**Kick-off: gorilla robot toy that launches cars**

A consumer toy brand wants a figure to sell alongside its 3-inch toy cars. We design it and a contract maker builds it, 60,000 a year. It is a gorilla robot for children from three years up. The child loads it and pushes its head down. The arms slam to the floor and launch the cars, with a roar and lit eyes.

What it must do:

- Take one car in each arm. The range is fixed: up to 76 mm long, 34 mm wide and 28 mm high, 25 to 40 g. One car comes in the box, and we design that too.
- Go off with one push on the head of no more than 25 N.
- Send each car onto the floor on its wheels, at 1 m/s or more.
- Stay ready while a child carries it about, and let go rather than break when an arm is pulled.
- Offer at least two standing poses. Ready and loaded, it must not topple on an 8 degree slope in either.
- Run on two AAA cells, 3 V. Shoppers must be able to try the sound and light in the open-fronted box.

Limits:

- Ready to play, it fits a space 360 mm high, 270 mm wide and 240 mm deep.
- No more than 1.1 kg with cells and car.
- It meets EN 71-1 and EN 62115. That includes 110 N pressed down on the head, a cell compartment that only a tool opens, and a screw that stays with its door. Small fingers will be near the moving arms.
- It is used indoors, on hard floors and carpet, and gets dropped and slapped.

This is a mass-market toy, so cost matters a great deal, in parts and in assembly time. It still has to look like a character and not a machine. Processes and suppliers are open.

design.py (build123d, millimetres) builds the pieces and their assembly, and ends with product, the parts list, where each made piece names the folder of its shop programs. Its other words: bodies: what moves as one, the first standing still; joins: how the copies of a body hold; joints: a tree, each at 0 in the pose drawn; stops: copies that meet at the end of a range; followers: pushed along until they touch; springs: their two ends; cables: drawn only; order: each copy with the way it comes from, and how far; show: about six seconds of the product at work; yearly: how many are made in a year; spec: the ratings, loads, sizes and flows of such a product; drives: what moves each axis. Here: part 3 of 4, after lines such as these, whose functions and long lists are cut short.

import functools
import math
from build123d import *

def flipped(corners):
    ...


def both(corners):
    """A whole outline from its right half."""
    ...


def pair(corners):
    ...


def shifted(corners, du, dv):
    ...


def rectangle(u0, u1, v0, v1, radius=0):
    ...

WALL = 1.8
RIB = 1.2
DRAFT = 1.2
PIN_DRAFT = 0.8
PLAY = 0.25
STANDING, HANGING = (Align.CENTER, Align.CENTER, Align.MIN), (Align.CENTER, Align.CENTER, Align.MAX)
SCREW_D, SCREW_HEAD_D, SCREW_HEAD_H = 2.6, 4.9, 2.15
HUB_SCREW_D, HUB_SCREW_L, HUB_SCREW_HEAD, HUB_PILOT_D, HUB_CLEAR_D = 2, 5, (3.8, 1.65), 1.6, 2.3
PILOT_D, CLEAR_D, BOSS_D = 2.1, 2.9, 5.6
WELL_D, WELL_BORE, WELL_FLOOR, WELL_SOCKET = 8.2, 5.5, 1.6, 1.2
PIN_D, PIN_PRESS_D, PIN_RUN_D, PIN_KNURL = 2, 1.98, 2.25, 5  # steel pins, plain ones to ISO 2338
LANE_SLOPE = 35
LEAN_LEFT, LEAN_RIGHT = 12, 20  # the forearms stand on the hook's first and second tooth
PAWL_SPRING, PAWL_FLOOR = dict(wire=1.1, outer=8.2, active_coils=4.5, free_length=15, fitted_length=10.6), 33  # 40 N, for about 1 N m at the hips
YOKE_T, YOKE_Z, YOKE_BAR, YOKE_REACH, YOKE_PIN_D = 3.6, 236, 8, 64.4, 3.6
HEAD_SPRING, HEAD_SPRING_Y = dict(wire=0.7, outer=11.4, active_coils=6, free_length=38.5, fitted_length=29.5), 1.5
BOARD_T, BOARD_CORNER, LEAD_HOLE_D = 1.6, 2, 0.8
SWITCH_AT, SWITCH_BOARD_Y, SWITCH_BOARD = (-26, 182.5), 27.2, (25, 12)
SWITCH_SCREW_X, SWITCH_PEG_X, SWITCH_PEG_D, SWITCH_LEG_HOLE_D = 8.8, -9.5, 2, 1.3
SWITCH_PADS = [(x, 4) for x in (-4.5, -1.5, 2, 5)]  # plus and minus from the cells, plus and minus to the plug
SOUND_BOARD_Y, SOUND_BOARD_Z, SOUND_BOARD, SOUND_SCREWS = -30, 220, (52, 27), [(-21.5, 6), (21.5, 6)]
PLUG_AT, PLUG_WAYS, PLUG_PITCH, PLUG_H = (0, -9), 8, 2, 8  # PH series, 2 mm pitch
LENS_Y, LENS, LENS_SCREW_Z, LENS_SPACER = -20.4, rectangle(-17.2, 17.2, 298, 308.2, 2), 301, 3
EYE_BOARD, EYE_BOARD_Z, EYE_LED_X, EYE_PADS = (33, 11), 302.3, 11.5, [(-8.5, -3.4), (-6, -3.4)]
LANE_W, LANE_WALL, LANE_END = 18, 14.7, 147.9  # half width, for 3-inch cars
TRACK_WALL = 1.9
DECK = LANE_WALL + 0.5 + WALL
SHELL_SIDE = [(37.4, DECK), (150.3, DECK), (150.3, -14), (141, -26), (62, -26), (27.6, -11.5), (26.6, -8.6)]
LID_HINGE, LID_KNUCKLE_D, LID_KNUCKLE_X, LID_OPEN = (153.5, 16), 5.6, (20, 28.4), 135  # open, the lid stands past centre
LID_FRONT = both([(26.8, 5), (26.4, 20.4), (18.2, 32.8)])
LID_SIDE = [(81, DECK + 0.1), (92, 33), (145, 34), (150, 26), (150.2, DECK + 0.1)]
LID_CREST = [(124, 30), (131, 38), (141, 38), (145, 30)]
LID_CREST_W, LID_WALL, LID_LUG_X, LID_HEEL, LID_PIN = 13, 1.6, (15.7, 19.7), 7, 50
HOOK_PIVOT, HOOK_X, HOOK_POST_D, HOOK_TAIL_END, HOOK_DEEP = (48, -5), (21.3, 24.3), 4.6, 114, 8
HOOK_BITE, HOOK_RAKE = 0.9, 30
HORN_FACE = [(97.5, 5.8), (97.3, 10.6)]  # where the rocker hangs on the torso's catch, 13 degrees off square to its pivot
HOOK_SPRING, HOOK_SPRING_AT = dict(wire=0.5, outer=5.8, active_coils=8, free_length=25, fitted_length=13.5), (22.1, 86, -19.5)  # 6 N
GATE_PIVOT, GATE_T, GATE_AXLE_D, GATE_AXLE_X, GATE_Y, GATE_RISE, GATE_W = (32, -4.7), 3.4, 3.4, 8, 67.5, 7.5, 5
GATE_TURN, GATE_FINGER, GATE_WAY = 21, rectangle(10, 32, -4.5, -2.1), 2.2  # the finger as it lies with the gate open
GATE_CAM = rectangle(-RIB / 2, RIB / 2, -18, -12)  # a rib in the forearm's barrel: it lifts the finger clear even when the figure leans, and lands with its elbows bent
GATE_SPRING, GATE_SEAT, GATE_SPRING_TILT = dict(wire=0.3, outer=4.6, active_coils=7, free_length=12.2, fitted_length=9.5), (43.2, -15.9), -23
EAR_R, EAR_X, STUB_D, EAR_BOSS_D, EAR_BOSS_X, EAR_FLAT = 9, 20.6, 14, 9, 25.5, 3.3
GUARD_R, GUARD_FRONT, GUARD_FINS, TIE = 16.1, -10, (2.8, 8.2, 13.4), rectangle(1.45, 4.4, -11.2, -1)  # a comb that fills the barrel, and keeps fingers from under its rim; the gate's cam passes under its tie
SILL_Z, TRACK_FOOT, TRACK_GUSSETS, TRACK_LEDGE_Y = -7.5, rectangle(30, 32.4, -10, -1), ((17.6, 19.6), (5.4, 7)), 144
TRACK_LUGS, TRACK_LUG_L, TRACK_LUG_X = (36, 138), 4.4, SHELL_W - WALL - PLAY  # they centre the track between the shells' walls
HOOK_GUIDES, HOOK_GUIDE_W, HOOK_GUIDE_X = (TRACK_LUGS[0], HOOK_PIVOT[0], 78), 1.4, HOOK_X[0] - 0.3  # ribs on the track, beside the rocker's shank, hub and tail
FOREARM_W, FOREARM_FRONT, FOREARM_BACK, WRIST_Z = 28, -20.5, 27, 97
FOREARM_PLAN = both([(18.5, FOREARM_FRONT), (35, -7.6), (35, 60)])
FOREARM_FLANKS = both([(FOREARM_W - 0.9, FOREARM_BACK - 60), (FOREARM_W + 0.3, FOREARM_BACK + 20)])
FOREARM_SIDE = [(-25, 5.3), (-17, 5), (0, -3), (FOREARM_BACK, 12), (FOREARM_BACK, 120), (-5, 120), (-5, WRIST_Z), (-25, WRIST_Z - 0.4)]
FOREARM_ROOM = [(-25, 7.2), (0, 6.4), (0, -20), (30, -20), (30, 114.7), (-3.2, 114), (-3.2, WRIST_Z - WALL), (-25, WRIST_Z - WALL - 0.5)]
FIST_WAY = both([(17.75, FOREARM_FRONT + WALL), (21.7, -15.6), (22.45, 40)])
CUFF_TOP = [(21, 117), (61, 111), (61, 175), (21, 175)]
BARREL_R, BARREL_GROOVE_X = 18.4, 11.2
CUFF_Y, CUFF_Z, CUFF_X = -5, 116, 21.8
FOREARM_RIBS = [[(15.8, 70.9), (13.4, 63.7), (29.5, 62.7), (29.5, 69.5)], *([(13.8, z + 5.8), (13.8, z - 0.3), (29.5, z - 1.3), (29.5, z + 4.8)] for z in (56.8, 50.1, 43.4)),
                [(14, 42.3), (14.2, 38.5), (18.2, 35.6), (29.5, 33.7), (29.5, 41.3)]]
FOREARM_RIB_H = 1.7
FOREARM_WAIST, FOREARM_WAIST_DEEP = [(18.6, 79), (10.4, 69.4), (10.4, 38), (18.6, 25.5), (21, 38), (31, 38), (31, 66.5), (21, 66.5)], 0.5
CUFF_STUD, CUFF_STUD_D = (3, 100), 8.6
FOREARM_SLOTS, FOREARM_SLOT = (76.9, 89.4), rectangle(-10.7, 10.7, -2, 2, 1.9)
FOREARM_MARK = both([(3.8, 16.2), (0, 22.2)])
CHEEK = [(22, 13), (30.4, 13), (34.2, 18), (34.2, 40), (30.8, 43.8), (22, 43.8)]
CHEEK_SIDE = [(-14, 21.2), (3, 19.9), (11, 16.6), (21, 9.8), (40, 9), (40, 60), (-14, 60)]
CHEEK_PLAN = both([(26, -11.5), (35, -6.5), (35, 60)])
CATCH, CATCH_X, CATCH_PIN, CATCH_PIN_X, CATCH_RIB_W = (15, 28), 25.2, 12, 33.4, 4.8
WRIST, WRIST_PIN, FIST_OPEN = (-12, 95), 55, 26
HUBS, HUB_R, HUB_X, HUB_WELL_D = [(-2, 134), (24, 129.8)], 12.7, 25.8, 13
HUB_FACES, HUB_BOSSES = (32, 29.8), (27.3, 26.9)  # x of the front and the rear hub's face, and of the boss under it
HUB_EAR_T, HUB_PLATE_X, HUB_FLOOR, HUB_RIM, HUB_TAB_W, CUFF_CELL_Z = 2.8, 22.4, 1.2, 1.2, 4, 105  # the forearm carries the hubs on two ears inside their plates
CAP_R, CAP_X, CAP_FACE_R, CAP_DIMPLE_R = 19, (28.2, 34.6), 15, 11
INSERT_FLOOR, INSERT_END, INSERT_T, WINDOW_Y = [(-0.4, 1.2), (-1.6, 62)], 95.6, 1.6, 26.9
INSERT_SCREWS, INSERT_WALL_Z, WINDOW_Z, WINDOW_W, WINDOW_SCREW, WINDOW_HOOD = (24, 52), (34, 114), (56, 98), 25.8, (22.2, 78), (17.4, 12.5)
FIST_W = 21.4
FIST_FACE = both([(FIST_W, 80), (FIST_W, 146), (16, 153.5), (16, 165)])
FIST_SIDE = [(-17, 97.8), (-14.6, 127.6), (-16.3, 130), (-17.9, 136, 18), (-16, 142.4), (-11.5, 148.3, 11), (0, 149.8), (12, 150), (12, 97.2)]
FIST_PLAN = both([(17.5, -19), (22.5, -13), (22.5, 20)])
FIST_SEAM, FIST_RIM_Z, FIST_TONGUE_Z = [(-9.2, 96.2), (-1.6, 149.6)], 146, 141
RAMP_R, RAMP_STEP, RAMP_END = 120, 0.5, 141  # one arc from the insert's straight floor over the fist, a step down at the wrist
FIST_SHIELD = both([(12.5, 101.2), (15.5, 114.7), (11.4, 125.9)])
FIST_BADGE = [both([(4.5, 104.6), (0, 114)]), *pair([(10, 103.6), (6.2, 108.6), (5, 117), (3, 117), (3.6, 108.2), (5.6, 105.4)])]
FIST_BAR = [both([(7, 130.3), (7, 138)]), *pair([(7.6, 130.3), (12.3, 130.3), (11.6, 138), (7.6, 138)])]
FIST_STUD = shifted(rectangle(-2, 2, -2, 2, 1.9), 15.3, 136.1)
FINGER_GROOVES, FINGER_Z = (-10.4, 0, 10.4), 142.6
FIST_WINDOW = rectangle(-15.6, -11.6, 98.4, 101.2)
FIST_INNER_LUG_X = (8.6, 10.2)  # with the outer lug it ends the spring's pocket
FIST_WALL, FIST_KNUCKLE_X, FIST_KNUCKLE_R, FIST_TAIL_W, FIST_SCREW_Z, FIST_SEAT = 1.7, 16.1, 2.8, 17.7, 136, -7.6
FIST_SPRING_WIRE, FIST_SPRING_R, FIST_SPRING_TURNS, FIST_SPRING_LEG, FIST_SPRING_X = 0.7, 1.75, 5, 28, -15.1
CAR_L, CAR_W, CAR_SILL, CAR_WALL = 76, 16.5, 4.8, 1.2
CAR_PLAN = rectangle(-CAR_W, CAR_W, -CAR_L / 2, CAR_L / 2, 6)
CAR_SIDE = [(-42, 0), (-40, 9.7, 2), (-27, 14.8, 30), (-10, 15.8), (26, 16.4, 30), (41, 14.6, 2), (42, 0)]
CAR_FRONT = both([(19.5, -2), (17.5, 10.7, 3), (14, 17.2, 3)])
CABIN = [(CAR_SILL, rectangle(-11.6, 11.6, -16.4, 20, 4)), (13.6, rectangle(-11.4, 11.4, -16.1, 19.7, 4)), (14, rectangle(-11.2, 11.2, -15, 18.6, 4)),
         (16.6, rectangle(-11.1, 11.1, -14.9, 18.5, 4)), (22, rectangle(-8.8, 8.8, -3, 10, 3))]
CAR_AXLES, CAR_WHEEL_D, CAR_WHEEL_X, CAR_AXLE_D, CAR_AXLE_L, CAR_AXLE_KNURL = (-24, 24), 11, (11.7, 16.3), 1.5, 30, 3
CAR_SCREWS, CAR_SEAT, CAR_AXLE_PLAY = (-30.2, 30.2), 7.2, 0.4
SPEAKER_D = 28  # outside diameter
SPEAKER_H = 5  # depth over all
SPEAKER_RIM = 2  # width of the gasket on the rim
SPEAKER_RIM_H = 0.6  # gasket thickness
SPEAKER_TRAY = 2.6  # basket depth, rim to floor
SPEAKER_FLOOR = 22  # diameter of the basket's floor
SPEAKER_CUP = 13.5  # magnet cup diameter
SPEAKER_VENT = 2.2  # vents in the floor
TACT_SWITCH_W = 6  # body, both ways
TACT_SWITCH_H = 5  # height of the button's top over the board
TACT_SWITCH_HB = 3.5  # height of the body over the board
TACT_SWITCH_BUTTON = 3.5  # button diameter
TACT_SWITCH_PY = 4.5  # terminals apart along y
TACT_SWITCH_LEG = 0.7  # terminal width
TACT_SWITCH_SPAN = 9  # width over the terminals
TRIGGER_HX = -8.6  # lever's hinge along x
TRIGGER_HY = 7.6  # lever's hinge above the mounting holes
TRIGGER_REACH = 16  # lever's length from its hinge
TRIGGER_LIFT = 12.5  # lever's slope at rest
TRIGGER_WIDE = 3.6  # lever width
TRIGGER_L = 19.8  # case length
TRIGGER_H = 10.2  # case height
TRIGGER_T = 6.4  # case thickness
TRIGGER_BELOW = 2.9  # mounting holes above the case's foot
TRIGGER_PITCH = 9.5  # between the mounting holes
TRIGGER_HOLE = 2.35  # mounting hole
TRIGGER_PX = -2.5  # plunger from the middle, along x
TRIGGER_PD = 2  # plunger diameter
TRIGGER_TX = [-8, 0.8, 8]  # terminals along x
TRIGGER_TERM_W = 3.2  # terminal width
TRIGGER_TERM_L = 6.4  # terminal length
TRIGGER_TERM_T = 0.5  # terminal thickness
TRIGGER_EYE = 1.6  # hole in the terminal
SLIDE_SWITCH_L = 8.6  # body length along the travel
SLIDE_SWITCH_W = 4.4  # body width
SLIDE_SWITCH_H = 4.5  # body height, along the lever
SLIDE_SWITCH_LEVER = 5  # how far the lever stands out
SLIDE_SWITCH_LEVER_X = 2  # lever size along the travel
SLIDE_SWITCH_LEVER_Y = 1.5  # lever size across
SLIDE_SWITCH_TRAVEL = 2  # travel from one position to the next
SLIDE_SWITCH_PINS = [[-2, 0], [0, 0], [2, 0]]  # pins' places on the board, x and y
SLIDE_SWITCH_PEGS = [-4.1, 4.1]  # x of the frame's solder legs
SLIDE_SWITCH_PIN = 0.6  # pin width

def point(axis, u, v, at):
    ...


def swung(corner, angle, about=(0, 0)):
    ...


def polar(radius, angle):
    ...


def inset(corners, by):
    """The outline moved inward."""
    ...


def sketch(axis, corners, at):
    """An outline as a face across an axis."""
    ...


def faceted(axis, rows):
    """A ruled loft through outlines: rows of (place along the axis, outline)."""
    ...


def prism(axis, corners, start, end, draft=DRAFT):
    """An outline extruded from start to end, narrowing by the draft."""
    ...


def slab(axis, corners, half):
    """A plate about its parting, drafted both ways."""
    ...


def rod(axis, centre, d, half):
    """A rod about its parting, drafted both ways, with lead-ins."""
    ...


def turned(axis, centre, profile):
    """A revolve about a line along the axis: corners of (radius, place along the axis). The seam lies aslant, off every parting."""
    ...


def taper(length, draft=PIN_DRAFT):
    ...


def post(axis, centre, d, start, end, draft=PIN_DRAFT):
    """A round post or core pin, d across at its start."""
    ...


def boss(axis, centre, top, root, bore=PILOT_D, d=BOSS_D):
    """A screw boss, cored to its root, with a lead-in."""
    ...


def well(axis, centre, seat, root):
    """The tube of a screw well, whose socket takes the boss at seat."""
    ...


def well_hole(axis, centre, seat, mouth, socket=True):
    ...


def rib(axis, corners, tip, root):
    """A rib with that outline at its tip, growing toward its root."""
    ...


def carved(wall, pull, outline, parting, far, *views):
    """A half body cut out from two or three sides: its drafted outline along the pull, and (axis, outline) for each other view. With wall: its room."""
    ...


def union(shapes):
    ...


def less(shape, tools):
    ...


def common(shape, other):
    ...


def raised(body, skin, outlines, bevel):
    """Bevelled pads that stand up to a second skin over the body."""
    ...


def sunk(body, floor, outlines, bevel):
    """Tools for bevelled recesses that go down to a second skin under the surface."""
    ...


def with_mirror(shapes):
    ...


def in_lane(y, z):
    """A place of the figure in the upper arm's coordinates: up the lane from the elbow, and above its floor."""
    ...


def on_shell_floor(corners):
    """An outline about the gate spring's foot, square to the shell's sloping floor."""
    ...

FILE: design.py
def make_track():
    """The upper arm's lane. Its floor ends on the elbow's axis, between the ears that carry the caps. Under it hang the finger guard and the forks of the gate.
    Four lugs centre it in the shells, and the ribs on its walls keep the hook rocker on its post, in line with catch pin, catch and yoke."""
    x0, x1, r, start = LANE_W, LANE_W + TRACK_WALL, EAR_BOSS_D / 2, PILOT_D / 2 + 0.2
    ear = turned("X", (0, 0), [(0, x0 - 0.5), (EAR_R, x0 - 0.5), (EAR_R, EAR_X), (r + 0.1, EAR_X), (r + 0.05, EAR_BOSS_X - 0.4), (r - 0.3, EAR_BOSS_X), (0, EAR_BOSS_X)])
    (y0, low, _), (y1, _, _), (py, pz), fork = *TRACK_FOOT[:2], GATE_PIVOT, GATE_AXLE_D / 2 + 0.1
    guard = common(post("X", (0, 0), 2 * GUARD_R, -25, 25, 0), prism("X", [(GUARD_FRONT, 0), (20, 0), (20, -20), (GUARD_FRONT + 0.4, -20)], -25, 25, 0))
    fins = [prism("Z", rectangle(a, b, -20, 20), 0, -GUARD_R - 1, 0.6) for a, b in (*((x - 0.75, x + 0.75) for x in GUARD_FINS), (x0 - 1.2, x1 - 0.05))]
    gusset = [(y0 - 8, -WALL), (y0 - 1.5, SILL_Z + 1.2), (y1 + 4, SILL_Z + 1.2), (y1 + 12, -WALL)]
    hx, hy, hz = HOOK_SPRING_AT
    fence = hx - HOOK_SPRING["outer"] / 2 - 0.3
    with BuildPart() as track:
        add([prism("Z", rectangle(-x1, x1, start, LANE_END), 0, z) for z in (-WALL, LANE_WALL)])
        add([prism("Z", rectangle(-TRACK_LUG_X, TRACK_LUG_X, y - TRACK_LUG_L / 2, y + TRACK_LUG_L / 2), 0, -WALL) for y in TRACK_LUGS])
        add([prism("Z", rectangle(-HOOK_GUIDE_X, HOOK_GUIDE_X, y - HOOK_GUIDE_W / 2, y + HOOK_GUIDE_W / 2), 0, z, 0.6) for y in HOOK_GUIDES for z in (-WALL, LANE_WALL)])
        add(prism("X", [(-5, 4), (0, EAR_R - 1), (20, LANE_WALL + 0.5), (-5, LANE_WALL + 0.5)], -25, 25, 0), mode=Mode.SUBTRACT)
        add(with_mirror([less(ear, [prism("X", rectangle(EAR_FLAT, 9, -9, 9), EAR_X, 30, 0)])]))
        add([*with_mirror([common(guard, fin) for fin in fins]), prism("Z", rectangle(-x0 - 1, x0 + 1, TIE[0][0], TIE[1][0]), TIE[2][1], TIE[0][1])])
        add([prism("Z", rectangle(-x0, x0, -12, LANE_END - TRACK_WALL), 0, LANE_WALL + 1, -DRAFT), prism("Z", rectangle(-x0, x0, -12, start), -WALL - 1.2, 0, 0)], mode=Mode.SUBTRACT)
        add(with_mirror([prism("Z", rectangle(GATE_AXLE_X + 0.6, x0 + 1, y0, y1), -WALL, low), prism("Z", rectangle(fence - 1.5, fence, hy - 2.5, hy + 2.5), -1, hz + 3, 0.6)]))  # the feet, and fences for the hook's spring
        add(with_mirror([common(prism("X", gusset, -20, 20, 0), prism("Z", rectangle(*across, 0, 60), -WALL, low)) for across in TRACK_GUSSETS]))
        add([prism("X", [(py - fork, pz + fork, fork - 0.1), (py - fork - 0.1, low), (py + fork + 0.1, low), (py + fork, pz + fork, fork - 0.1)], -GATE_AXLE_X, GATE_AXLE_X, 0),
             prism("Z", rectangle(-GATE_W - 0.6, GATE_W + 0.6, GATE_Y - 3.4, GATE_Y + 2.9), -WALL - 1, 1, 0)], mode=Mode.SUBTRACT)
        add(with_mirror([post("X", (0, 0), PILOT_D, EAR_BOSS_X + 0.1, x0 - 1.5)]), mode=Mode.SUBTRACT)
    return track.part


def catch_in_lane(lean):
    return swung(CATCH, lean - LANE_SLOPE)


def hook_tail_top():
    return in_lane(0, YOKE_Z)[1] - YOKE_PIN_D / 2 + 0.05


def spring_tab(y, z, long=3):
    """A tongue, hanging from z, that goes into a spring."""
    return [(y + 3.2, z), (y + 0.8, z), (y + 0.6, z - long), (y - 0.6, z - long), (y - 0.8, z), (y - 3.2, z)]


def make_hook_rocker():
    """Its two teeth hold the forearm's catch pin, and its horn hangs the arm on the torso's catch. The yoke presses its tail, and both let go; it then rides
    under the catch until the arm is raised again. Teeth and horn are raked, so that a pull on the arm slips them before anything breaks."""
    (py, pz), top, (_, sy, sz) = HOOK_PIVOT, hook_tail_top(), HOOK_SPRING_AT
    pins = [Vector(*catch_in_lane(lean)) - Vector(py, pz) for lean in (LEAN_LEFT, LEAN_RIGHT)]
    angle, gap, rake = math.degrees(math.atan2(pins[0].Y, pins[0].X)), PIN_D / 2 + 0.3, math.radians(HOOK_RAKE)
    first, second = [[(p.length + PIN_D / 2 / math.cos(rake) + v * math.tan(rake) + flat, v) for v, flat in ((-gap, 0), (HOOK_BITE, 0), (HOOK_BITE, 0.5))] for p in pins]
    start, end = first[0][0], second[2][0]
    shank = [(4, 3), (start - 9, -gap), *first, (second[0][0] - 0.8, -gap), *second, (end + 3.4, -gap - 2, 1), (end, -gap - 5.6, 2), (start - 12, -gap - 6.2, 10), (0, -4.2)]
    (fy, _), (ty, tz) = HORN_FACE
    horn = [(py + 2, pz + 4.2), (sy, top + 5, 4), (fy - 6.8, top - 0.9, 1), (fy - 2.8, top - 0.9, 1.5), (fy - 1.8, top + 2.6), *HORN_FACE, (ty + 1.9, tz - 0.1), (ty + 3.3, top + 6), (ty + 3.3, top, 1.2)]
    tail = [*horn, (HOOK_TAIL_END, top, 0.8), (HOOK_TAIL_END, top - 3.6, 1.5), (sy + 11, top - HOOK_DEEP, 4), *spring_tab(sy, sz + HOOK_SPRING["fitted_length"]), (py, pz - 3.8)]
    thick = HOOK_X[1] - HOOK_X[0]
    with BuildPart() as hook:
        with BuildSketch(Plane.YZ):
            with Locations(HOOK_PIVOT):
                Circle(HOOK_POST_D / 2 + 2.8)
            add(sketch("Z", [swung(corner, angle, HOOK_PIVOT) for corner in shank], 0))
            add(sketch("Z", tail[::-1], 0))
            with Locations(HOOK_PIVOT):
                Circle(HOOK_POST_D / 2 + 0.1, mode=Mode.SUBTRACT)
        extrude(amount=thick / 2, both=True)
    return hook.part


def make_gate():
    """A see-saw, with finger, spring and paddle in one plane. Near the end of its fall the forearm's cam lifts the finger, and holds the paddle under the lane until the arm is cocked again."""
    (py, pz), (tip, under, _), (_, over, _) = GATE_PIVOT, GATE_FINGER[0], GATE_FINGER[2]
    finger = [swung((y - py, z - pz, *rest), GATE_TURN, GATE_PIVOT) for y, z, *rest in ((py - 9, under), (tip, under, 0.5), (tip, over, 0.5), (py - 3, over))]
    arm = [*finger, (py, over), (GATE_Y - 9, over), (GATE_Y - 8, -WALL), (GATE_Y - 2, -WALL), (GATE_Y - 2, -5.6), (py + 22, -6.4),
           *on_shell_floor(spring_tab(0, GATE_SPRING["fitted_length"], 2)), (py + 8, pz - 1.6), (py, pz - 2.8, 2)]
    paddle = [(GATE_Y, CAR_SILL), (GATE_Y - 0.9, GATE_RISE, 0.5), (GATE_Y - 2.8, GATE_RISE, 0.5), (GATE_Y - 3, -5.8), (GATE_Y, -5.8)]  # its top recedes, and sinks without pushing the car
    with BuildPart() as gate:
        add([slab("X", arm, GATE_T / 2), slab("X", paddle, GATE_W)])
        add(rod("X", GATE_PIVOT, GATE_AXLE_D, GATE_AXLE_X))
    return gate.part


def lid_bodies(wall):
    return [common(prism("Y", inset(LID_FRONT, wall), 70, 160, 0), prism("X", shifted(LID_SIDE[:1], 3 * wall, -wall) + inset(LID_SIDE, wall)[1:-1] + shifted(LID_SIDE[-1:], -wall, -wall), -30, 30, 0)),
            common(prism("X", inset(LID_CREST, wall)[1:3] + shifted(LID_CREST[3:], -wall, -wall) + shifted(LID_CREST[:1], wall, -wall), -20, 20, 0), prism("Z", rectangle(wall - LID_CREST_W, LID_CREST_W - wall, 100, 160), 27, 40, 8))]


def make_lid():
    """Open toward the elbow for the car. The heels of its lugs meet the shells when it stands open."""
    (hy, hz), r = LID_HINGE, LID_KNUCKLE_D / 2
    wall = SHELL_SIDE[1][0] - taper(LID_LUG_X[0]) - hy
    heel = [swung(corner, LID_OPEN, LID_HINGE) for corner in ((wall, -0.8), (wall, -LID_HEEL), (wall + 3, -LID_HEEL))]
    lug = [(hy - 4.5, DECK + 0.3), (hy - r, DECK + 0.3), (hy - r, hz - 2.2, 1.5), (hy + 1.2, hz - 2.2), *heel, (hy - 4.5, hz + 8)]
    x0, x1 = LID_LUG_X
    drafted = [(x0 + 0.2, DECK - 9), (x1 - 0.2, DECK - 9), (x1, DECK + 0.1), (x1 - 0.2, DECK + 9), (x0 + 0.2, DECK + 9), (x0, DECK + 0.1)]
    mouth = prism("Y", both([(LANE_W, 5), (LANE_W - 0.5, 30.6)]), 70, 97, 0)
    with BuildPart() as lid:
        add(lid_bodies(0))
        add(with_mirror([common(prism("X", lug, x0 - 1, x1 + 1, 0), prism("Y", drafted, 140, 170, 0))]))
        add([*lid_bodies(LID_WALL), mouth], mode=Mode.SUBTRACT)
        add(with_mirror([post("X", LID_HINGE, PIN_RUN_D, x0 - 0.5, x1 + 0.5, 0)]), mode=Mode.SUBTRACT)
    return lid.part


def forearm_bodies(wall):
    """The trough with its cuff, the barrel and the two cheeks; with wall, their rooms, open toward the lane."""
    flanks = prism("Z", inset(FOREARM_FLANKS, wall), -30, 130, 0)
    trough = common(prism("X", FOREARM_ROOM if wall else FOREARM_SIDE, -40, 40, 0), prism("Z", inset(FOREARM_PLAN, wall), -30, 130, 0))
    drum = [post("X", (0, 0), 2 * (BARREL_R - wall), -40, 40, 0)]
    if wall:  # the barrel ends in a rim, which lies flat under the track when the arm is straight, and has a notch for the gate's finger
        drum += [prism("X", rectangle(-WALL, 30, -30, 6), -40, 40, 0), prism("Y", rectangle(-GATE_WAY, GATE_WAY, -30, 0), GATE_FINGER[0][1], 0, -DRAFT)]
    cheek = carved(wall, "Y", CHEEK, FOREARM_BACK, -13, ("Z", CHEEK_PLAN), ("X", CHEEK_SIDE))
    return [common(union([trough, *drum]), flanks), *with_mirror([cheek])]


def forearm_bores(end):
    """For the elbow cap's stub, the catch pin and the wrist pin."""
    return [post("X", (0, 0), STUB_D + 2 * PLAY, FOREARM_W - WALL - 1.2, end, 0), post("X", CATCH, PIN_PRESS_D, CATCH_X - 1, end, 0), post("X", WRIST, PIN_PRESS_D, CUFF_X - 0.5, end, 0)]


def hub_line():
    """The middle between the two hubs, half their distance, and the slope from the front one to the rear one."""
    (y0, z0), (y1, z1) = HUBS
    return ((y0 + y1) / 2, (z0 + z1) / 2), math.hypot(y1 - y0, z1 - z0) / 2, math.degrees(math.atan2(z1 - z0, y1 - y0))


def hub_outline(radius):
    """Round both hubs, about the middle between them."""
    half = hub_line()[1]
    return rectangle(-half - radius, half + radius, -radius, radius, radius - 0.2)


def insert_floor_at(z):
    (y0, z0), (y1, z1) = INSERT_FLOOR
    return y0 + (y1 - y0) * (z - z0) / (z1 - z0)


def insert_seat(z):
    return insert_floor_at(z) - SCREW_HEAD_H - 0.6 - WELL_FLOOR


def make_forearm():
    (cy, cz), (wy, wz), face = CATCH, WRIST, FOREARM_FRONT
    plan, crest, waist = [prism("Z", inset(FOREARM_PLAN, -by), 0, WRIST_Z, 0) for by in (0, FOREARM_RIB_H, -FOREARM_WAIST_DEEP)]
    r = CUFF_STUD_D / 2
    stud = turned("X", CUFF_STUD, [(0, FOREARM_W - 1), (r, FOREARM_W - 1), (r - 0.6, FOREARM_W + 0.8), (r - 1.6, FOREARM_W + 0.8), (r - 2.1, FOREARM_W), (0, FOREARM_W)])
    ribs = [common(pad, prism("Z", FOREARM_FLANKS, 0, WRIST_Z, 0)) for pad in raised(waist, crest, FOREARM_RIBS, 0.9)]
    marks = [prism("Y", corners, face - 0.1, face + 0.7, 40) for corners in (FOREARM_MARK, *(shifted(FOREARM_SLOT, 0, z) for z in FOREARM_SLOTS))]
    grooves = [turned("X", (0, 0), [(BARREL_R + 0.1, x - 1.5), (BARREL_R - 0.6, x - 0.7), (BARREL_R - 0.6, x + 0.7), (BARREL_R + 0.1, x + 1.5)]) for x in (-BARREL_GROOVE_X, BARREL_GROOVE_X)]
    fittings = [boss("Y", (0, z), insert_seat(z), face) for z in INSERT_SCREWS]
    fittings.append(rib("Y", GATE_CAM, GATE_FINGER[0][1], -BARREL_R))
    fittings += with_mirror([rib("Y", rectangle(CATCH_X, 35, cz - CATCH_RIB_W / 2, cz + CATCH_RIB_W / 2), cy + 2.8, -20), rib("Y", rectangle(CUFF_X - 1, 30, wz - 2, wz + 1.9), wy + 2.6, -20)])
    x0, x1 = CUFF_X - 0.5, CUFF_X + HUB_EAR_T
    fittings += with_mirror([rib("Y", corners, FOREARM_BACK - 0.3, -20) for corners in (rectangle(x0, x0 + 2.3, CUFF_CELL_Z, 120), rectangle(x0, 30, CUFF_CELL_Z, CUFF_CELL_Z + 1.4))])  # a box under each ear
    middle, _, slope = hub_line()
    ear = [prism("X", [swung(corner, slope, middle) for corner in hub_outline(HUB_R - HUB_RIM - 0.2)], x0, x1, 0), prism("X", rectangle(CUFF_Y + 0.4, FOREARM_BACK - 0.4, CUFF_Z, HUBS[1][1]), x0, x1, 0), *(post("X", at, BOSS_D, x1 - 0.5, x, DRAFT) for at, x in zip(HUBS, HUB_BOSSES))]
    with BuildPart() as forearm:
        add(forearm_bodies(0))
        add([less(groove, [prism("X", rectangle(-30, 30, 4.9, 30), -20, 20, 0)]) for groove in grooves], mode=Mode.SUBTRACT)
        add(with_mirror(sunk(plan, waist, [FOREARM_WAIST], 1)), mode=Mode.SUBTRACT)
        add(with_mirror([*ribs, stud]))
        add([*marks, *with_mirror([prism("Y", CUFF_TOP, -30, 30, 0)])], mode=Mode.SUBTRACT)
        add(post("Y", (0, FOREARM_SLOTS[0]), 2.4, face + 0.8, face + 0.1, 40))
        add(less(union(forearm_bodies(WALL)), fittings), mode=Mode.SUBTRACT)
        add(with_mirror(ear))
        add(prism("Z", FIST_WAY, WRIST_Z - 5, 160, 0), mode=Mode.SUBTRACT)
        add(with_mirror([*forearm_bores(40), *(post("X", at, HUB_PILOT_D, HUB_X + 2, x0) for at in HUBS)]), mode=Mode.SUBTRACT)
    return forearm.part


def make_track_insert():
    """The forearm's lane: a floor that starts a step below the track's and curves up into the ramp, two walls, and ledges for the window."""
    (y0, z0), (y1, z1), x0, x1, top, bend = *INSERT_FLOOR, LANE_W, LANE_W + 1.5, WINDOW_Y, (INSERT_FLOOR[1][1] + INSERT_END) / 2
    start, end = INSERT_WALL_Z
    floor_plan = both([(x0 - 0.3, 0), (x0 - 0.3, start - 5), (x1 + 0.5, start - 2), (x1 + 0.5, INSERT_END + 1)])
    wall_side = [(insert_floor_at(start) - INSERT_T / 2, start), (top, WINDOW_Z[0]), (top, end), (9, end - 6), *((ramp_at(z, INSERT_T / 2), z) for z in (INSERT_END, bend, z1))]
    flank = [(x1 - 0.4, -12), (x1 + 0.3, 30)]
    wall = common(prism("Z", flank + shifted(flank[::-1], x0 - x1, 0), 0, 130, 0), prism("X", wall_side, 10, 30, 0))
    ledge = prism("Y", rectangle(x0 + 0.8, WINDOW_W, WINDOW_Z[0] + 1, WINDOW_Z[1] - 0.5), top, top - INSERT_T)
    with BuildPart() as insert:
        with BuildSketch(Plane.YZ):
            with BuildLine():
                for under in (0, INSERT_T):
                    Line((y0 - under, z0), (y1 - under, z1))
                    ThreePointArc(*((ramp_at(z, under), z) for z in (z1, bend, INSERT_END)))
                Line((y0, z0), (y0 - INSERT_T, z0))
                Line(*((ramp_at(INSERT_END, under), INSERT_END) for under in (0, INSERT_T)))
            make_face()
        extrude(amount=25, both=True)
        add(common(prism("Y", floor_plan, 5, -10, 0), prism("Z", both(flank), -1, 130, 0)), mode=Mode.INTERSECT)
        add(with_mirror([wall, ledge, post("Y", WINDOW_SCREW, BOSS_D + 0.6, top - 1, top - 7.5, DRAFT)]))
        add([well("Y", (0, z), insert_seat(z), insert_floor_at(z) - 0.8) for z in INSERT_SCREWS])
        add([*(well_hole("Y", (0, z), insert_seat(z), 5) for z in INSERT_SCREWS), *with_mirror([post("Y", WINDOW_SCREW, PILOT_D, top + 0.1, top - 8)])], mode=Mode.SUBTRACT)
    return insert.part


def make_arm_window():
    """A hood, high enough for a 30 mm car on the ramp, and wide enough all the way up for a square van. A bevel at its foot leads the van's roof in."""
    (z0, z1), (roof, high), y = WINDOW_Z, WINDOW_HOOD, WINDOW_Y
    foot = LANE_W - 0.4
    inside = [(WINDOW_W, y), (foot + 0.8, y), (foot, y + 0.8), (roof, y + high, 2)]
    outside = [(WINDOW_W, y + LID_WALL), (foot + LID_WALL - 0.25, y + LID_WALL), (roof + LID_WALL - 0.25, y + high + LID_WALL, 2 + LID_WALL)]
    section = [*inside, *flipped(inside), *flipped(outside)[::-1], *outside[::-1]]
    with BuildPart() as window:
        add(prism("Z", section, 0, 130, 0))
        add(prism("Y", rectangle(-30, 30, z0 + 1, z1 - 0.5), y, y + high + 3), mode=Mode.INTERSECT)
        with Locations(Plane.XZ), Locations(WINDOW_SCREW, (-WINDOW_SCREW[0], WINDOW_SCREW[1])):
            Cylinder(CLEAR_D / 2, 80, mode=Mode.SUBTRACT)
    return window.part


def make_elbow_cap():
    """Its stub passes through the forearm's wall, and is keyed by a flat and screwed on the boss of the track's ear."""
    (x0, x1), r, floor, bore, end = CAP_X, STUB_D / 2, EAR_BOSS_X + WELL_FLOOR, EAR_BOSS_D / 2 + 0.12, EAR_X + 0.2
    with BuildPart() as cap:
        with BuildSketch():
            with BuildLine():
                Polyline((x0, CAP_R - WALL), (x0, CAP_R), (x0 + 1.6, CAP_R - 0.1), (x1, CAP_FACE_R), (x1, CAP_DIMPLE_R), (x1 - 1.8, CAP_DIMPLE_R - 2), (x1 - 2.1, 5.6), (floor, 5.2),
                         (floor, CLEAR_D / 2), (EAR_BOSS_X, CLEAR_D / 2), (EAR_BOSS_X, bore), (end + 0.4, bore + 0.06), (end, bore + 0.4), (end, r - 0.6), (end + 0.5, r - 0.1),
                         (x0 - 0.3, r), (x0 - 0.3, r + 1), (x1 - 3.9, r + 1.1), (x1 - 3.5, CAP_DIMPLE_R - 1.2), (x1 - WALL, CAP_DIMPLE_R + 0.7), (x1 - WALL, CAP_FACE_R - 0.8), (x0 + 1, CAP_R - WALL - 0.05), close=True)
            make_face()
        revolve(axis=Axis.X)
        add(prism("X", rectangle(EAR_FLAT + 0.08, bore + 0.5, -3.6, 3.6), EAR_BOSS_X + 0.1, end + 0.8, PIN_DRAFT))
    return cap.part


def seam_at(z):
    (y0, z0), (y1, z1) = FIST_SEAM
    return y0 + (y1 - y0) * (z - z0) / (z1 - z0)


def ramp_centre():
    y, z = INSERT_FLOOR[1]
    return y + RAMP_R, z


def ramp_at(z, under=0.0):
    cy, cz = ramp_centre()
    return cy - math.sqrt((RAMP_R + under) ** 2 - (z - cz) ** 2)


def fist_body(wall):
    return carved(0, "Y", inset(FIST_FACE, wall), 2, -22, ("X", inset(FIST_SIDE, wall)), ("Z", inset(FIST_PLAN, wall)))


def make_fist_front():
    """The back of the hand and the knuckles. It turns on four lugs, and its tail lies against the forearm's wall. A pocket holds the spring in line with the lugs' holes."""
    (wy, wz), r, inside, x0 = WRIST, FIST_KNUCKLE_R, FOREARM_FRONT + WALL, FIST_KNUCKLE_X
    hand, pad, mark, dimple = [prism("X", inset(FIST_SIDE, -by), -25, 25, 0) for by in (0, 0.9, 0.2, -0.6)]
    eye = [(wy + r + 1.5, wz + 4.3), (wy + r - 0.1, wz - r, 2.5), (wy - r, wz - r - 0.15), (wy - r, wz + 4.3)]
    tail = [(wy + 4, wz + 3.6), (wy + 4, wz + 2.3), (wy - 2.1, wz + 2.1), (wy - 2.1, wz - r - 0.7), (inside + 2.2, wz - 7.1), (inside, wz - 7), (inside, wz - 5.5), (wy - 4.4, wz - 1.4), (wy - 4.4, wz + 3.6)]
    lugs = [common(prism("X", eye, 5, 25, 0), prism("Z", [(a + 0.1, wy + 4), (b, wy + 4), (b + lean, wy - 4), (a - 0.15, wy - 4)], 80, 110, 0))
            for (a, b), lean in (((x0, FIST_W - 0.4), -0.25), (FIST_INNER_LUG_X, 0.25))]
    lugs.append(rib("Y", rectangle(x0 + 0.4, FIST_W - 1.5, wz + 4.35, wz + 5.8), wy + 4, wy - 3.6))
    coil, ends = FIST_SPRING_R + FIST_SPRING_WIRE / 2 + 0.2, (-x0 + 0.05, -FIST_INNER_LUG_X[1] - 0.1)
    pocket = [post("X", WRIST, 2 * coil, *ends, 0), prism("Y", rectangle(*ends, wz - coil, wz + coil), wy, wy + 6, -PIN_DRAFT)]
    fingers = [prism("Z", [(x - 1.3, -25), (x + 1.3, -25), (x + 1, 2), (x - 1, 2)], FINGER_Z, 152, 0) for x in FINGER_GROOVES]
    behind = prism("X", [(seam_at(90), 90), (seam_at(FIST_RIM_Z), FIST_RIM_Z), (seam_at(FIST_RIM_Z), 155), (20, 155), (20, 90)], -30, 30, 0)
    with BuildPart() as fist:
        add(fist_body(0))
        add([*raised(hand, pad, [FIST_SHIELD], 1), *raised(hand, pad, FIST_BAR, 0.6)])
        add([*sunk(pad, mark, FIST_BADGE, 0.6), *with_mirror(sunk(hand, dimple, [FIST_STUD], 0.5)), *(less(groove, [dimple]) for groove in fingers)], mode=Mode.SUBTRACT)
        add(less(fist_body(FIST_WALL), [boss("Y", (0, FIST_SCREW_Z), FIST_SEAT, -19)]), mode=Mode.SUBTRACT)
        add(common(prism("X", tail, -25, 25, 0), prism("Y", rectangle(-FIST_TAIL_W, FIST_TAIL_W, 80, 110), wy + 4, wy - 8, 1.6)))
        add([prism("Y", corners, -8, -20, -PIN_DRAFT) for corners in (FIST_WINDOW, *pair(rectangle(18.2, 23, 95, 99.2)))], mode=Mode.SUBTRACT)
        add([*with_mirror(lugs), rib("Y", rectangle(ends[0] - 1, ends[1] + 1, wz - coil - 1.2, wz - coil + 0.6), wy + 0.3, wy - 3)])
        add([behind, *pocket, *with_mirror([post("X", WRIST, PIN_RUN_D, FIST_INNER_LUG_X[0] - 1, 23, 0)])], mode=Mode.SUBTRACT)
    return fist.part


def fist_back_body(wall):
    """Between the seam and the ramp; with wall, its room, open toward the seam and the wrist."""
    (y0, z0), (y1, z1), tip = *FIST_SEAM, ramp_at(RAMP_END, RAMP_STEP)
    past, outline = 4 * (wall > 0), both([(LANE_W - 0.7, 85), (LANE_W - 0.7, 110), (FIST_W - 0.1, 113), *shifted(FIST_FACE[1:3], -0.1, 0)])
    end = lambda y: z1 - wall + (RAMP_END - z1) * (y - y1) / (tip - y1)
    side = [(y0 - past, z0 - 0.2 - past), (y1 - past, end(y1 - past)), (tip + 2, end(tip + 2)), (tip + 2, z0 + 0.4 - past)]
    body = common(prism("X", side, -25, 25, 0), prism("Y", inset(outline, wall), y0 - past - 0.5, tip + 3, PIN_DRAFT))
    return less(body, [post("X", ramp_centre(), 2 * (RAMP_R + RAMP_STEP + wall), -30, 30, 0)])


def make_fist_back():
    """The ramp over which the car leaves. Two tongues stand inside the front's rim."""
    at, x, seam = (0, FIST_SCREW_Z), FIST_W - FIST_WALL - 0.25, seam_at(FIST_TONGUE_Z)
    tongue = less(rib("Y", rectangle(x - 2.2, FIST_W - 1, FIST_TONGUE_Z - RIB / 2, FIST_TONGUE_Z + RIB / 2), seam - 2.2, ramp_at(FIST_TONGUE_Z, RAMP_STEP + FIST_WALL / 2)),
                  [prism("Z", rectangle(x, 30, -20, seam + 0.3), 130, 150, 0)])
    with BuildPart() as back:
        add(fist_back_body(0))
        add(fist_back_body(FIST_WALL), mode=Mode.SUBTRACT)
        add([less(well("Y", at, FIST_SEAT, 32), [post("X", ramp_centre(), 2 * (RAMP_R + RAMP_STEP) + FIST_WALL, -30, 30, 0)]), *with_mirror([tongue])])
        add(well_hole("Y", at, FIST_SEAT, 34), mode=Mode.SUBTRACT)
    return back.part


def make_hub_plate():
    """A shallow cup over the forearm's ear, open below for its stem. The tabs of both hubs stand in its window."""
    x0, half = CUFF_X + HUB_EAR_T, hub_line()[1]
    with BuildPart() as plate:
        with BuildSketch(Plane.YZ.offset(HUB_PLATE_X)):
            SlotCenterToCenter(2 * half, 2 * HUB_R)
            with Locations((-half, 0), (half, 0)):
                Circle(BOSS_D / 2 + 0.12, mode=Mode.SUBTRACT)
            Rectangle(2 * (half - HUB_R + 1.8), HUB_TAB_W + 0.2, mode=Mode.SUBTRACT)
        extrude(amount=HUB_X - HUB_PLATE_X, taper=PIN_DRAFT)
        add([prism("X", corners, x0, CUFF_X, -PIN_DRAFT) for corners in (hub_outline(HUB_R - HUB_RIM), rectangle(-half - 5, half + 5, -HUB_R - 1, 0))], mode=Mode.SUBTRACT)
    return plate.part


def hub_tab(way):
    """It keeps a hub from turning on its screw."""
    return prism("X", rectangle(way * (HUB_R - 1.55), way * (HUB_R - 0.25), -HUB_TAB_W / 2, HUB_TAB_W / 2), HUB_X + 0.5, CUFF_X + HUB_EAR_T + 0.1)


def make_front_hub():
    x0, x1, seat, r = HUB_X, HUB_FACES[0], HUB_BOSSES[0], HUB_WELL_D / 2
    with BuildPart() as hub:
        with BuildSketch():
            with BuildLine():
                Polyline((x0, HUB_R - 1.6), (x0, HUB_R), (x0 + 3, HUB_R - 0.1), (x1, HUB_R - 2.7), (x1, r + 0.4), (x1 - 0.6, r), (seat + HUB_FLOOR, r - 0.2), (seat + HUB_FLOOR, HUB_CLEAR_D / 2), (seat, HUB_CLEAR_D / 2),
                         (seat, BOSS_D / 2 + 0.08), (x0, BOSS_D / 2 + 0.2), (x0, BOSS_D / 2 + 1.4), (seat, BOSS_D / 2 + 1.5), (seat, r + 1.3), (x1 - 1.7, r + 1.5), (x1 - 1.7, HUB_R - 3.3), (x0 + 2.5, HUB_R - 1.7), close=True)
            make_face()
        revolve(axis=Axis.X)
        add(hub_tab(1))
    return hub.part


def make_rear_hub():
    x0, x1, seat, r = HUB_X, HUB_FACES[1], HUB_BOSSES[1], HUB_WELL_D / 2
    with BuildPart() as hub:
        with BuildSketch():
            with BuildLine():
                Polyline((x0, HUB_R - 1.6), (x0, HUB_R), (x0 + 1.8, HUB_R - 0.1), (x1, HUB_R - 2.3), (x1, r + 0.4), (x1 - 0.6, r), (seat + HUB_FLOOR, r - 0.2), (seat + HUB_FLOOR, HUB_CLEAR_D / 2), (seat, HUB_CLEAR_D / 2),
                         (seat, BOSS_D / 2 + 0.08), (x0, BOSS_D / 2 + 0.2), (x0, r + 1.3), (x1 - 1.7, r + 1.5), (x1 - 1.7, HUB_R - 2.9), (x0 + 1.2, HUB_R - 1.7), close=True)
            make_face()
        revolve(axis=Axis.X)
        add(hub_tab(-1))
    return hub.part


def car_shell(wall):
    return common(common(prism("Z", inset(CAR_PLAN, wall), CAR_SILL - (wall > 0), 19, 3), prism("X", inset(CAR_SIDE, wall), -20, 20, 0)), prism("Y", inset(CAR_FRONT, wall), -45, 45, 0))


def make_car_body():
    arches = [prism("X", rectangle(y - 6.6, y + 6.6, -8, 11.9, 6.3), CAR_WHEEL_X[0] - 0.6, 20, 0) for y in CAR_AXLES]
    posts = [turned("Z", (0, y), [(1.15, CAR_SEAT), (2.5, CAR_SEAT), (2.85, 17), (0.85, 17)]) for y in CAR_SCREWS]
    bearings = [prism("Z", rectangle(-8, 8, y - 0.6, y + 0.6), (CAR_WHEEL_D + CAR_AXLE_D) / 2 + 0.05, 17, -1.5) for y in CAR_AXLES]  # the body rides on the axles
    with BuildPart() as body:
        add(car_shell(0))
        add(less(car_shell(CAR_WALL), [*posts, *bearings]), mode=Mode.SUBTRACT)
        add([*with_mirror(arches), prism("Z", inset(CABIN[2][1], -0.1), 13.2, 18, -2)], mode=Mode.SUBTRACT)
    return body.part

def make_car_glazing():
    """The cabin; it stands on the base, and its shoulders lie under the body."""
    room = [(CAR_SILL - 1, inset(CABIN[0][1], 1.3)), (12.6, inset(CABIN[1][1], 1.4)), (13.2, inset(CABIN[2][1], 1.3)), (16.2, inset(CABIN[3][1], 1.3)), (CABIN[4][0] - 1.2, inset(CABIN[4][1], 1))]
    with BuildPart() as cabin:
        add(faceted("Z", CABIN))
        add(faceted("Z", room), mode=Mode.SUBTRACT)
    return cabin.part


def make_car_base():
    """The axles lie in its forks, and its ends step up into the body to clear the fist's ramp."""
    r, under, fork, end = CAR_WHEEL_D / 2, CAR_SILL - 1.5, CAR_WHEEL_X[0] - 1.1, CAR_L / 2 - 3.5
    with BuildPart() as base:
        add(common(prism("Z", CAR_PLAN, CAR_SILL, under), prism("X", both([(end - 2, under), (end, under + 0.5), (end, CAR_SILL)]), -20, 20, 0)))
        add([common(prism("Z", inset(CAR_PLAN, CAR_WALL + 0.25), CAR_SILL - 0.1, CAR_SILL + 1.1), prism("Z", rectangle(-20, 20, s * (end - 3), s * CAR_L), 0, 10, 0)) for s in (1, -1)])
        add([prism("Z", rectangle(s * fork - 0.8, s * fork + 0.8, y - 2.4, y + 2.4), CAR_SILL, r + 2) for y in CAR_AXLES for s in (1, -1)])
        add([post("Z", (0, y), WELL_D, CAR_SILL, CAR_SEAT) for y in CAR_SCREWS])
        add(with_mirror([prism("Z", rectangle(CAR_WHEEL_X[0] - 0.3, 20, y - 6, y + 6), 0, CAR_SILL + 0.1, 0) for y in CAR_AXLES]), mode=Mode.SUBTRACT)
        slot = CAR_AXLE_D / 2 + 0.12
        add([prism("X", rectangle(y - slot, y + slot, r - CAR_AXLE_D / 2 - CAR_AXLE_PLAY, r + 3), -12, 12, 0) for y in CAR_AXLES], mode=Mode.SUBTRACT)
        add([well_hole("Z", (0, y), CAR_SEAT, 0, False) for y in CAR_SCREWS], mode=Mode.SUBTRACT)
    return base.part


def make_car_wheel():
    (x0, x1), r, bore = CAR_WHEEL_X, CAR_WHEEL_D / 2, CAR_AXLE_D / 2 - 0.007
    with BuildPart() as wheel:
        with BuildSketch():
            with BuildLine():
                Polyline((x0, bore + 0.3), (x0, 1.9), (x1 - 1.8, 2), (x1 - 1.8, r - 1.3), (x0, r - 1.2), (x0, r), (x1 - 0.5, r - 0.05), (x1, r - 0.6), (x1, r - 1.6), (x1 - 0.6, r - 2), (x1 - 0.6, 2),
                         (x1, 1.6), (x1, 0), (x1 - 1, 0), (x1 - 1, bore), (x0 + 0.3, bore), close=True)
            make_face()
        revolve(axis=Axis.X)
    return wheel.part


def make_speaker_basket():
    a, b, g = SPEAKER_D / 2 - SPEAKER_RIM - 0.8, SPEAKER_FLOOR / 2, -SPEAKER_RIM_H
    with BuildPart() as basket:
        with BuildSketch(Plane.XZ):  # 0.5 mm sheet, pressed to a tray with a flat rim
            with BuildLine():
                Polyline((0, -SPEAKER_TRAY), (b, -SPEAKER_TRAY), (a, g), (SPEAKER_D / 2, g), (SPEAKER_D / 2, g - 0.5), (a + 0.5, g - 0.5), (b + 0.4, -SPEAKER_TRAY - 0.5), (0, -SPEAKER_TRAY - 0.5), close=True)
            make_face()
        revolve(axis=Axis.Z)
        with PolarLocations((SPEAKER_CUP + SPEAKER_FLOOR) / 4, 6):
            Cylinder(SPEAKER_VENT / 2, 100, mode=Mode.SUBTRACT)
        with Locations((0, 0, -SPEAKER_H)):
            Cylinder(SPEAKER_CUP / 2, SPEAKER_H - SPEAKER_TRAY, align=STANDING)  # the magnet in its cup
        fillet(basket.edges().group_by(Axis.Z)[0], 0.5)
    return basket.part


def make_speaker_cone():
    a, g, c = SPEAKER_D / 2 - SPEAKER_RIM, -SPEAKER_RIM_H, SPEAKER_CUP * 0.36
    roll, low = 0.07 * SPEAKER_D, -SPEAKER_TRAY + 0.6
    with BuildPart() as cone:
        with BuildSketch(Plane.XZ):  # rim, roll, cone and dome: one curve drawn twice, 0.25 mm apart
            with BuildLine():
                for up in (0, 0.25):
                    Line((a - 0.02, g + up), (a - 0.8, g + up))
                    ThreePointArc((a - 0.8, g + up), (a - 0.8 - roll / 2, g + up + 0.1 * roll), (a - 0.8 - roll, g + up))
                    Line((a - 0.8 - roll, g + up), (c, low + up))
                    ThreePointArc((c, low + up), (c / 2, low + up + 0.19 * c), (0, low + up + 0.25 * c))
                Line((a - 0.02, g), (a - 0.02, g + 0.25))
                Line((0, low + 0.25 * c), (0, low + 0.25 * c + 0.25))
            make_face()
        revolve(axis=Axis.Z)
    return cone.part


def make_speaker_gasket():
    with BuildPart() as gasket:
        Cylinder(SPEAKER_D / 2, SPEAKER_RIM_H, align=HANGING)
        Cylinder(SPEAKER_D / 2 - SPEAKER_RIM, SPEAKER_RIM_H, align=HANGING, mode=Mode.SUBTRACT)
    return gasket.part


def make_speaker_terminals():
    wide = (SPEAKER_FLOOR - SPEAKER_CUP) / 2 - 0.6
    with BuildPart() as terminals:
        with Locations((0, -(SPEAKER_FLOOR + SPEAKER_CUP) / 4, -SPEAKER_TRAY - 0.5)):
            Box(SPEAKER_CUP * 0.38, wide, 0.6, align=HANGING)
        with Locations((-SPEAKER_CUP * 0.1, -(SPEAKER_FLOOR + SPEAKER_CUP) / 4, -SPEAKER_TRAY - 1.1), (SPEAKER_CUP * 0.1, -(SPEAKER_FLOOR + SPEAKER_CUP) / 4, -SPEAKER_TRAY - 1.1)):
            Cylinder(min(wide, SPEAKER_CUP * 0.2) * 0.4, 0.2, align=HANGING)  # solder
    return terminals.part


def make_tact_switch_body():
    side = TACT_SWITCH_W / 2
    leg = [(side - 0.3, 1), (side - 0.3, 1.3), (side + 0.7, 1.3), (side + 0.7, 0.3), (TACT_SWITCH_SPAN / 2, 0.3), (TACT_SWITCH_SPAN / 2, 0), (side + 0.4, 0), (side + 0.4, 1)]
    with BuildPart() as body:
        with Locations((0, 0, (TACT_SWITCH_HB - 0.4) / 2)):
            Box(TACT_SWITCH_W, TACT_SWITCH_W, TACT_SWITCH_HB - 0.4)
        with Locations((0, 0, TACT_SWITCH_HB - 0.2)):
            Box(TACT_SWITCH_W - 0.3, TACT_SWITCH_W - 0.3, 0.4)  # the steel cover
        with Locations(*[(s * 0.38 * TACT_SWITCH_W, t * 0.38 * TACT_SWITCH_W, TACT_SWITCH_HB + 0.1) for s in (-1, 1) for t in (-1, 1)]):
            Cylinder(0.07 * TACT_SWITCH_W, 0.2)  # the pegs that rivet it on
        with Locations((0, 0, TACT_SWITCH_HB)):
            Cylinder(TACT_SWITCH_BUTTON / 2 + 0.1, 2.6, mode=Mode.SUBTRACT)
        for y in (-TACT_SWITCH_PY / 2, TACT_SWITCH_PY / 2):
            with BuildSketch(Plane.XZ.offset(y)):
                with BuildLine():
                    Polyline(*leg, close=True)
                make_face()
                mirror(about=Plane.YZ)
            extrude(amount=TACT_SWITCH_LEG / 2, both=True)
    return body.part


def make_tact_switch_button():
    with BuildPart() as button:
        with Locations((0, 0, TACT_SWITCH_HB - 0.8)):
            Cylinder(TACT_SWITCH_BUTTON / 2, TACT_SWITCH_H - TACT_SWITCH_HB + 0.8, align=STANDING)
        chamfer(button.faces().sort_by(Axis.Z)[-1].edges(), 0.15)
    return button.part


def make_trigger_case():
    top = TRIGGER_H - TRIGGER_BELOW
    with BuildPart() as case:
        with Locations((0, top - TRIGGER_H / 2, TRIGGER_T / 2)):
            Box(TRIGGER_L, TRIGGER_H, TRIGGER_T)
        chamfer(case.edges().filter_by(Axis.Z), 0.4)
        with Locations((-TRIGGER_PITCH / 2, 0, TRIGGER_T / 2), (TRIGGER_PITCH / 2, 0, TRIGGER_T / 2)):
            Cylinder(TRIGGER_HOLE / 2, TRIGGER_T, mode=Mode.SUBTRACT)
        with Locations((TRIGGER_PX, top - 1.4, TRIGGER_T / 2)):
            Box(TRIGGER_PD + 0.9, 2.8, TRIGGER_PD + 0.1, mode=Mode.SUBTRACT)  # the plunger's guide
        with Locations((TRIGGER_HX, TRIGGER_HY, TRIGGER_T / 2)):
            Cylinder(0.65, TRIGGER_WIDE + 0.2, mode=Mode.SUBTRACT)  # groove for the lever's hinge
        with BuildSketch(Plane.XY.offset(TRIGGER_T - 1.2)):
            with Locations((0, top - TRIGGER_H / 2)):
                Rectangle(TRIGGER_L, TRIGGER_H)
                Rectangle(TRIGGER_L - 0.4, TRIGGER_H - 0.4, mode=Mode.SUBTRACT)
        extrude(amount=0.15, mode=Mode.SUBTRACT)  # joint of case and cover
    return case.part


def make_trigger_lever():
    under = (TRIGGER_PX - TRIGGER_HX) * math.tan(math.radians(TRIGGER_LIFT)) + TRIGGER_HY  # the lever's height over the plunger
    foot = TRIGGER_H - TRIGGER_BELOW - 1
    with BuildPart() as lever:
        with Locations(Location((TRIGGER_HX, TRIGGER_HY, TRIGGER_T / 2), (0, 0, TRIGGER_LIFT))):
            Cylinder(0.6, TRIGGER_WIDE)  # rolled end, the hinge
            with Locations((TRIGGER_REACH / 2, 0, 0)):
                Box(TRIGGER_REACH, 0.3, TRIGGER_WIDE)
        with Locations(Location((TRIGGER_PX, (under - 0.1 + foot) / 2, TRIGGER_T / 2), (90, 0, 0))):
            Cylinder(TRIGGER_PD / 2, under - 0.1 - foot)  # the plunger, which follows the lever
    return lever.part


def make_trigger_terminals():
    with BuildPart() as tabs:
        with Locations(*[(x, -TRIGGER_BELOW - TRIGGER_TERM_L / 2, TRIGGER_T / 2) for x in TRIGGER_TX]):
            Box(TRIGGER_TERM_T, TRIGGER_TERM_L, TRIGGER_TERM_W)
        with Locations(*[Location((x, -TRIGGER_BELOW - TRIGGER_TERM_L + 2.2, TRIGGER_T / 2), (0, 90, 0)) for x in TRIGGER_TX]):
            Cylinder(TRIGGER_EYE / 2, 2, mode=Mode.SUBTRACT)
    return tabs.part


def make_slide_switch_body():
    with BuildPart() as body:
        with Locations((0, 0, SLIDE_SWITCH_H / 2)):
            Box(SLIDE_SWITCH_L - 0.4, SLIDE_SWITCH_W - 0.4, SLIDE_SWITCH_H)  # base
            with Locations((0, 0, 0.4)):
                Box(SLIDE_SWITCH_L, SLIDE_SWITCH_W, SLIDE_SWITCH_H - 0.8)  # steel frame folded round it
            with Locations((0, 0, SLIDE_SWITCH_H / 2)):
                Box(SLIDE_SWITCH_LEVER_X + SLIDE_SWITCH_TRAVEL + 0.2, SLIDE_SWITCH_LEVER_Y + 0.2, 2, mode=Mode.SUBTRACT)
        with Locations(*[(x, y, -1.2) for x, y in SLIDE_SWITCH_PINS]):
            Box(SLIDE_SWITCH_PIN, 0.4, 4)
        for x in SLIDE_SWITCH_PEGS:
            with Locations((x, 0, -1)):
                Box(0.3, 1.1, 4)
    return body.part


def make_slide_switch_lever():
    with BuildPart() as lever:  # drawn at the -x end of its travel
        with Locations((-SLIDE_SWITCH_TRAVEL / 2, 0, SLIDE_SWITCH_H - 0.95)):
            Box(SLIDE_SWITCH_LEVER_X, SLIDE_SWITCH_LEVER_Y, SLIDE_SWITCH_LEVER + 0.95, align=STANDING)
    return lever.part


def coil(spring):
    with BuildPart() as tube:
        Cylinder(spring["outer"] / 2, spring["fitted_length"], align=STANDING)
        Cylinder(spring["outer"] / 2 - spring["wire"], spring["fitted_length"], align=STANDING, mode=Mode.SUBTRACT)
    return tube.part


def make_head_spring():
    return coil(HEAD_SPRING)


def make_hook_spring():
    return coil(HOOK_SPRING)


def make_gate_spring():
    return coil(GATE_SPRING)


def make_pawl_spring():
    return coil(PAWL_SPRING)


def winding(wire, radius, turns, leg, enters, leaves, x, hand):
    """A torsion spring about X. The wire runs in at the angle enters, goes round counterclockwise from y to z, and leaves at the angle leaves."""
    wrap, pitch = 360 * turns + (leaves - enters + 180) % 360 - 180, wire + 0.1
    ends = [Vector(x, *swung((radius, -leg), enters)), Vector(x + hand * pitch * wrap / 360, *swung((radius, leg), leaves))]
    return dict(wire=wire, radius=radius, leg=leg, enters=enters, wrap=wrap, pitch=pitch, x=x, hand=hand, ends=ends)


def fist_winding():
    """One leg bears under the track insert and the other under the fist's ramp."""
    def touch(under, near, way):
        (y0, z0), (y1, z1) = [(ramp_at(z, under), z) for z in (near - 1, near + 1)]
        normal = math.atan2(y0 - y1, z1 - z0)
        reach = (y0 - WRIST[0]) * math.cos(normal) + (z0 - WRIST[1]) * math.sin(normal) - FIST_SPRING_WIRE / 2
        return math.degrees(normal + way * (math.acos(reach / math.hypot(FIST_SPRING_R, FIST_SPRING_LEG)) - math.atan2(FIST_SPRING_LEG, FIST_SPRING_R)))
    return winding(FIST_SPRING_WIRE, FIST_SPRING_R, FIST_SPRING_TURNS, FIST_SPRING_LEG, touch(INSERT_T, WRIST[1] - 26.5, -1), touch(RAMP_STEP + FIST_WALL, WRIST[1] + 19, 1), FIST_SPRING_X, 1)


def torsion_spring(w):
    start = point("X", *polar(w["radius"], w["enters"]), w["x"])
    frame = Plane((w["x"], 0, 0), x_dir=start - Vector(w["x"], 0, 0), z_dir=(w["hand"], 0, 0))
    turns = frame * Edge.make_helix(w["pitch"], w["pitch"] * w["wrap"] / 360, w["radius"], lefthand=w["hand"] < 0)
    with BuildPart() as spring:
        with BuildSketch(Plane(turns @ 0, z_dir=turns % 0)):
            Circle(w["wire"] / 2)
        sweep(path=turns, is_frenet=True)
        for end in (0, 1):
            extrude(spring.faces().filter_by(GeomType.PLANE).sort_by_distance(turns @ end)[0], amount=w["leg"], dir=w["ends"][end] - turns @ end)
    return spring.part


def make_fist_spring():
    return torsion_spring(fist_winding())


def board(size, holes):
    """The bare board: chip, LEDs, fuse and the other small parts are in its layout, and not drawn here"""
    with BuildPart() as plate:
        with BuildSketch():
            RectangleRounded(*size, BOARD_CORNER)
            for at, d in holes:
                with Locations(at):
                    Circle(d / 2, mode=Mode.SUBTRACT)
        extrude(amount=BOARD_T)
    return plate.part


def plug_pins():
    return [(PLUG_AT[0] + (k - (PLUG_WAYS - 1) / 2) * PLUG_PITCH, PLUG_AT[1]) for k in range(PLUG_WAYS)]


def make_sound_board():
    return board(SOUND_BOARD, [*((at, CLEAR_D) for at in SOUND_SCREWS), *((at, LEAD_HOLE_D) for at in plug_pins())])


def make_eye_board():
    return board(EYE_BOARD, [((0, LENS_SCREW_Z - EYE_BOARD_Z), CLEAR_D), *((at, LEAD_HOLE_D) for at in EYE_PADS)])


def make_switch_board():
    legs = [((x, 0), SWITCH_LEG_HOLE_D) for x in SLIDE_SWITCH_PEGS]
    return board(SWITCH_BOARD, [((SWITCH_SCREW_X, 0), CLEAR_D), ((SWITCH_PEG_X, 0), SWITCH_PEG_D + 0.2), *legs, *((tuple(at), LEAD_HOLE_D) for at in [*SLIDE_SWITCH_PINS, *SWITCH_PADS])])


def make_socket():
    """A keyed board socket; its pins point to -z."""
    long = PLUG_WAYS * PLUG_PITCH + 1.9
    with BuildPart() as socket:
        Box(long, 4.5, 6, align=STANDING)
        with Locations((0, 0, 1.5)):
            Box(long - 1, 3.5, 5, align=STANDING, mode=Mode.SUBTRACT)
        with Locations((0, 2, 2.5)):
            Box(long - 6, 1, 4, align=STANDING, mode=Mode.SUBTRACT)
        with Locations((0, 0, -3.2)), GridLocations(PLUG_PITCH, 0, PLUG_WAYS, 1):
            Box(0.5, 0.5, 3.2, align=STANDING)
    return socket.part


def make_plug():
    long = PLUG_WAYS * PLUG_PITCH + 0.9
    with BuildPart() as plug:
        with Locations((0, 0, 1.5)):
            Box(long + 0.03, 3.53, PLUG_H - 1.5, align=STANDING)
        with Locations((0, 2, 3)):
            Box(long - 5.4, 0.6, PLUG_H - 3, align=STANDING)
        with Locations((0, 0, 6)):
            Box(long + 1, 4.5, PLUG_H - 6, align=STANDING)
    return plug.part
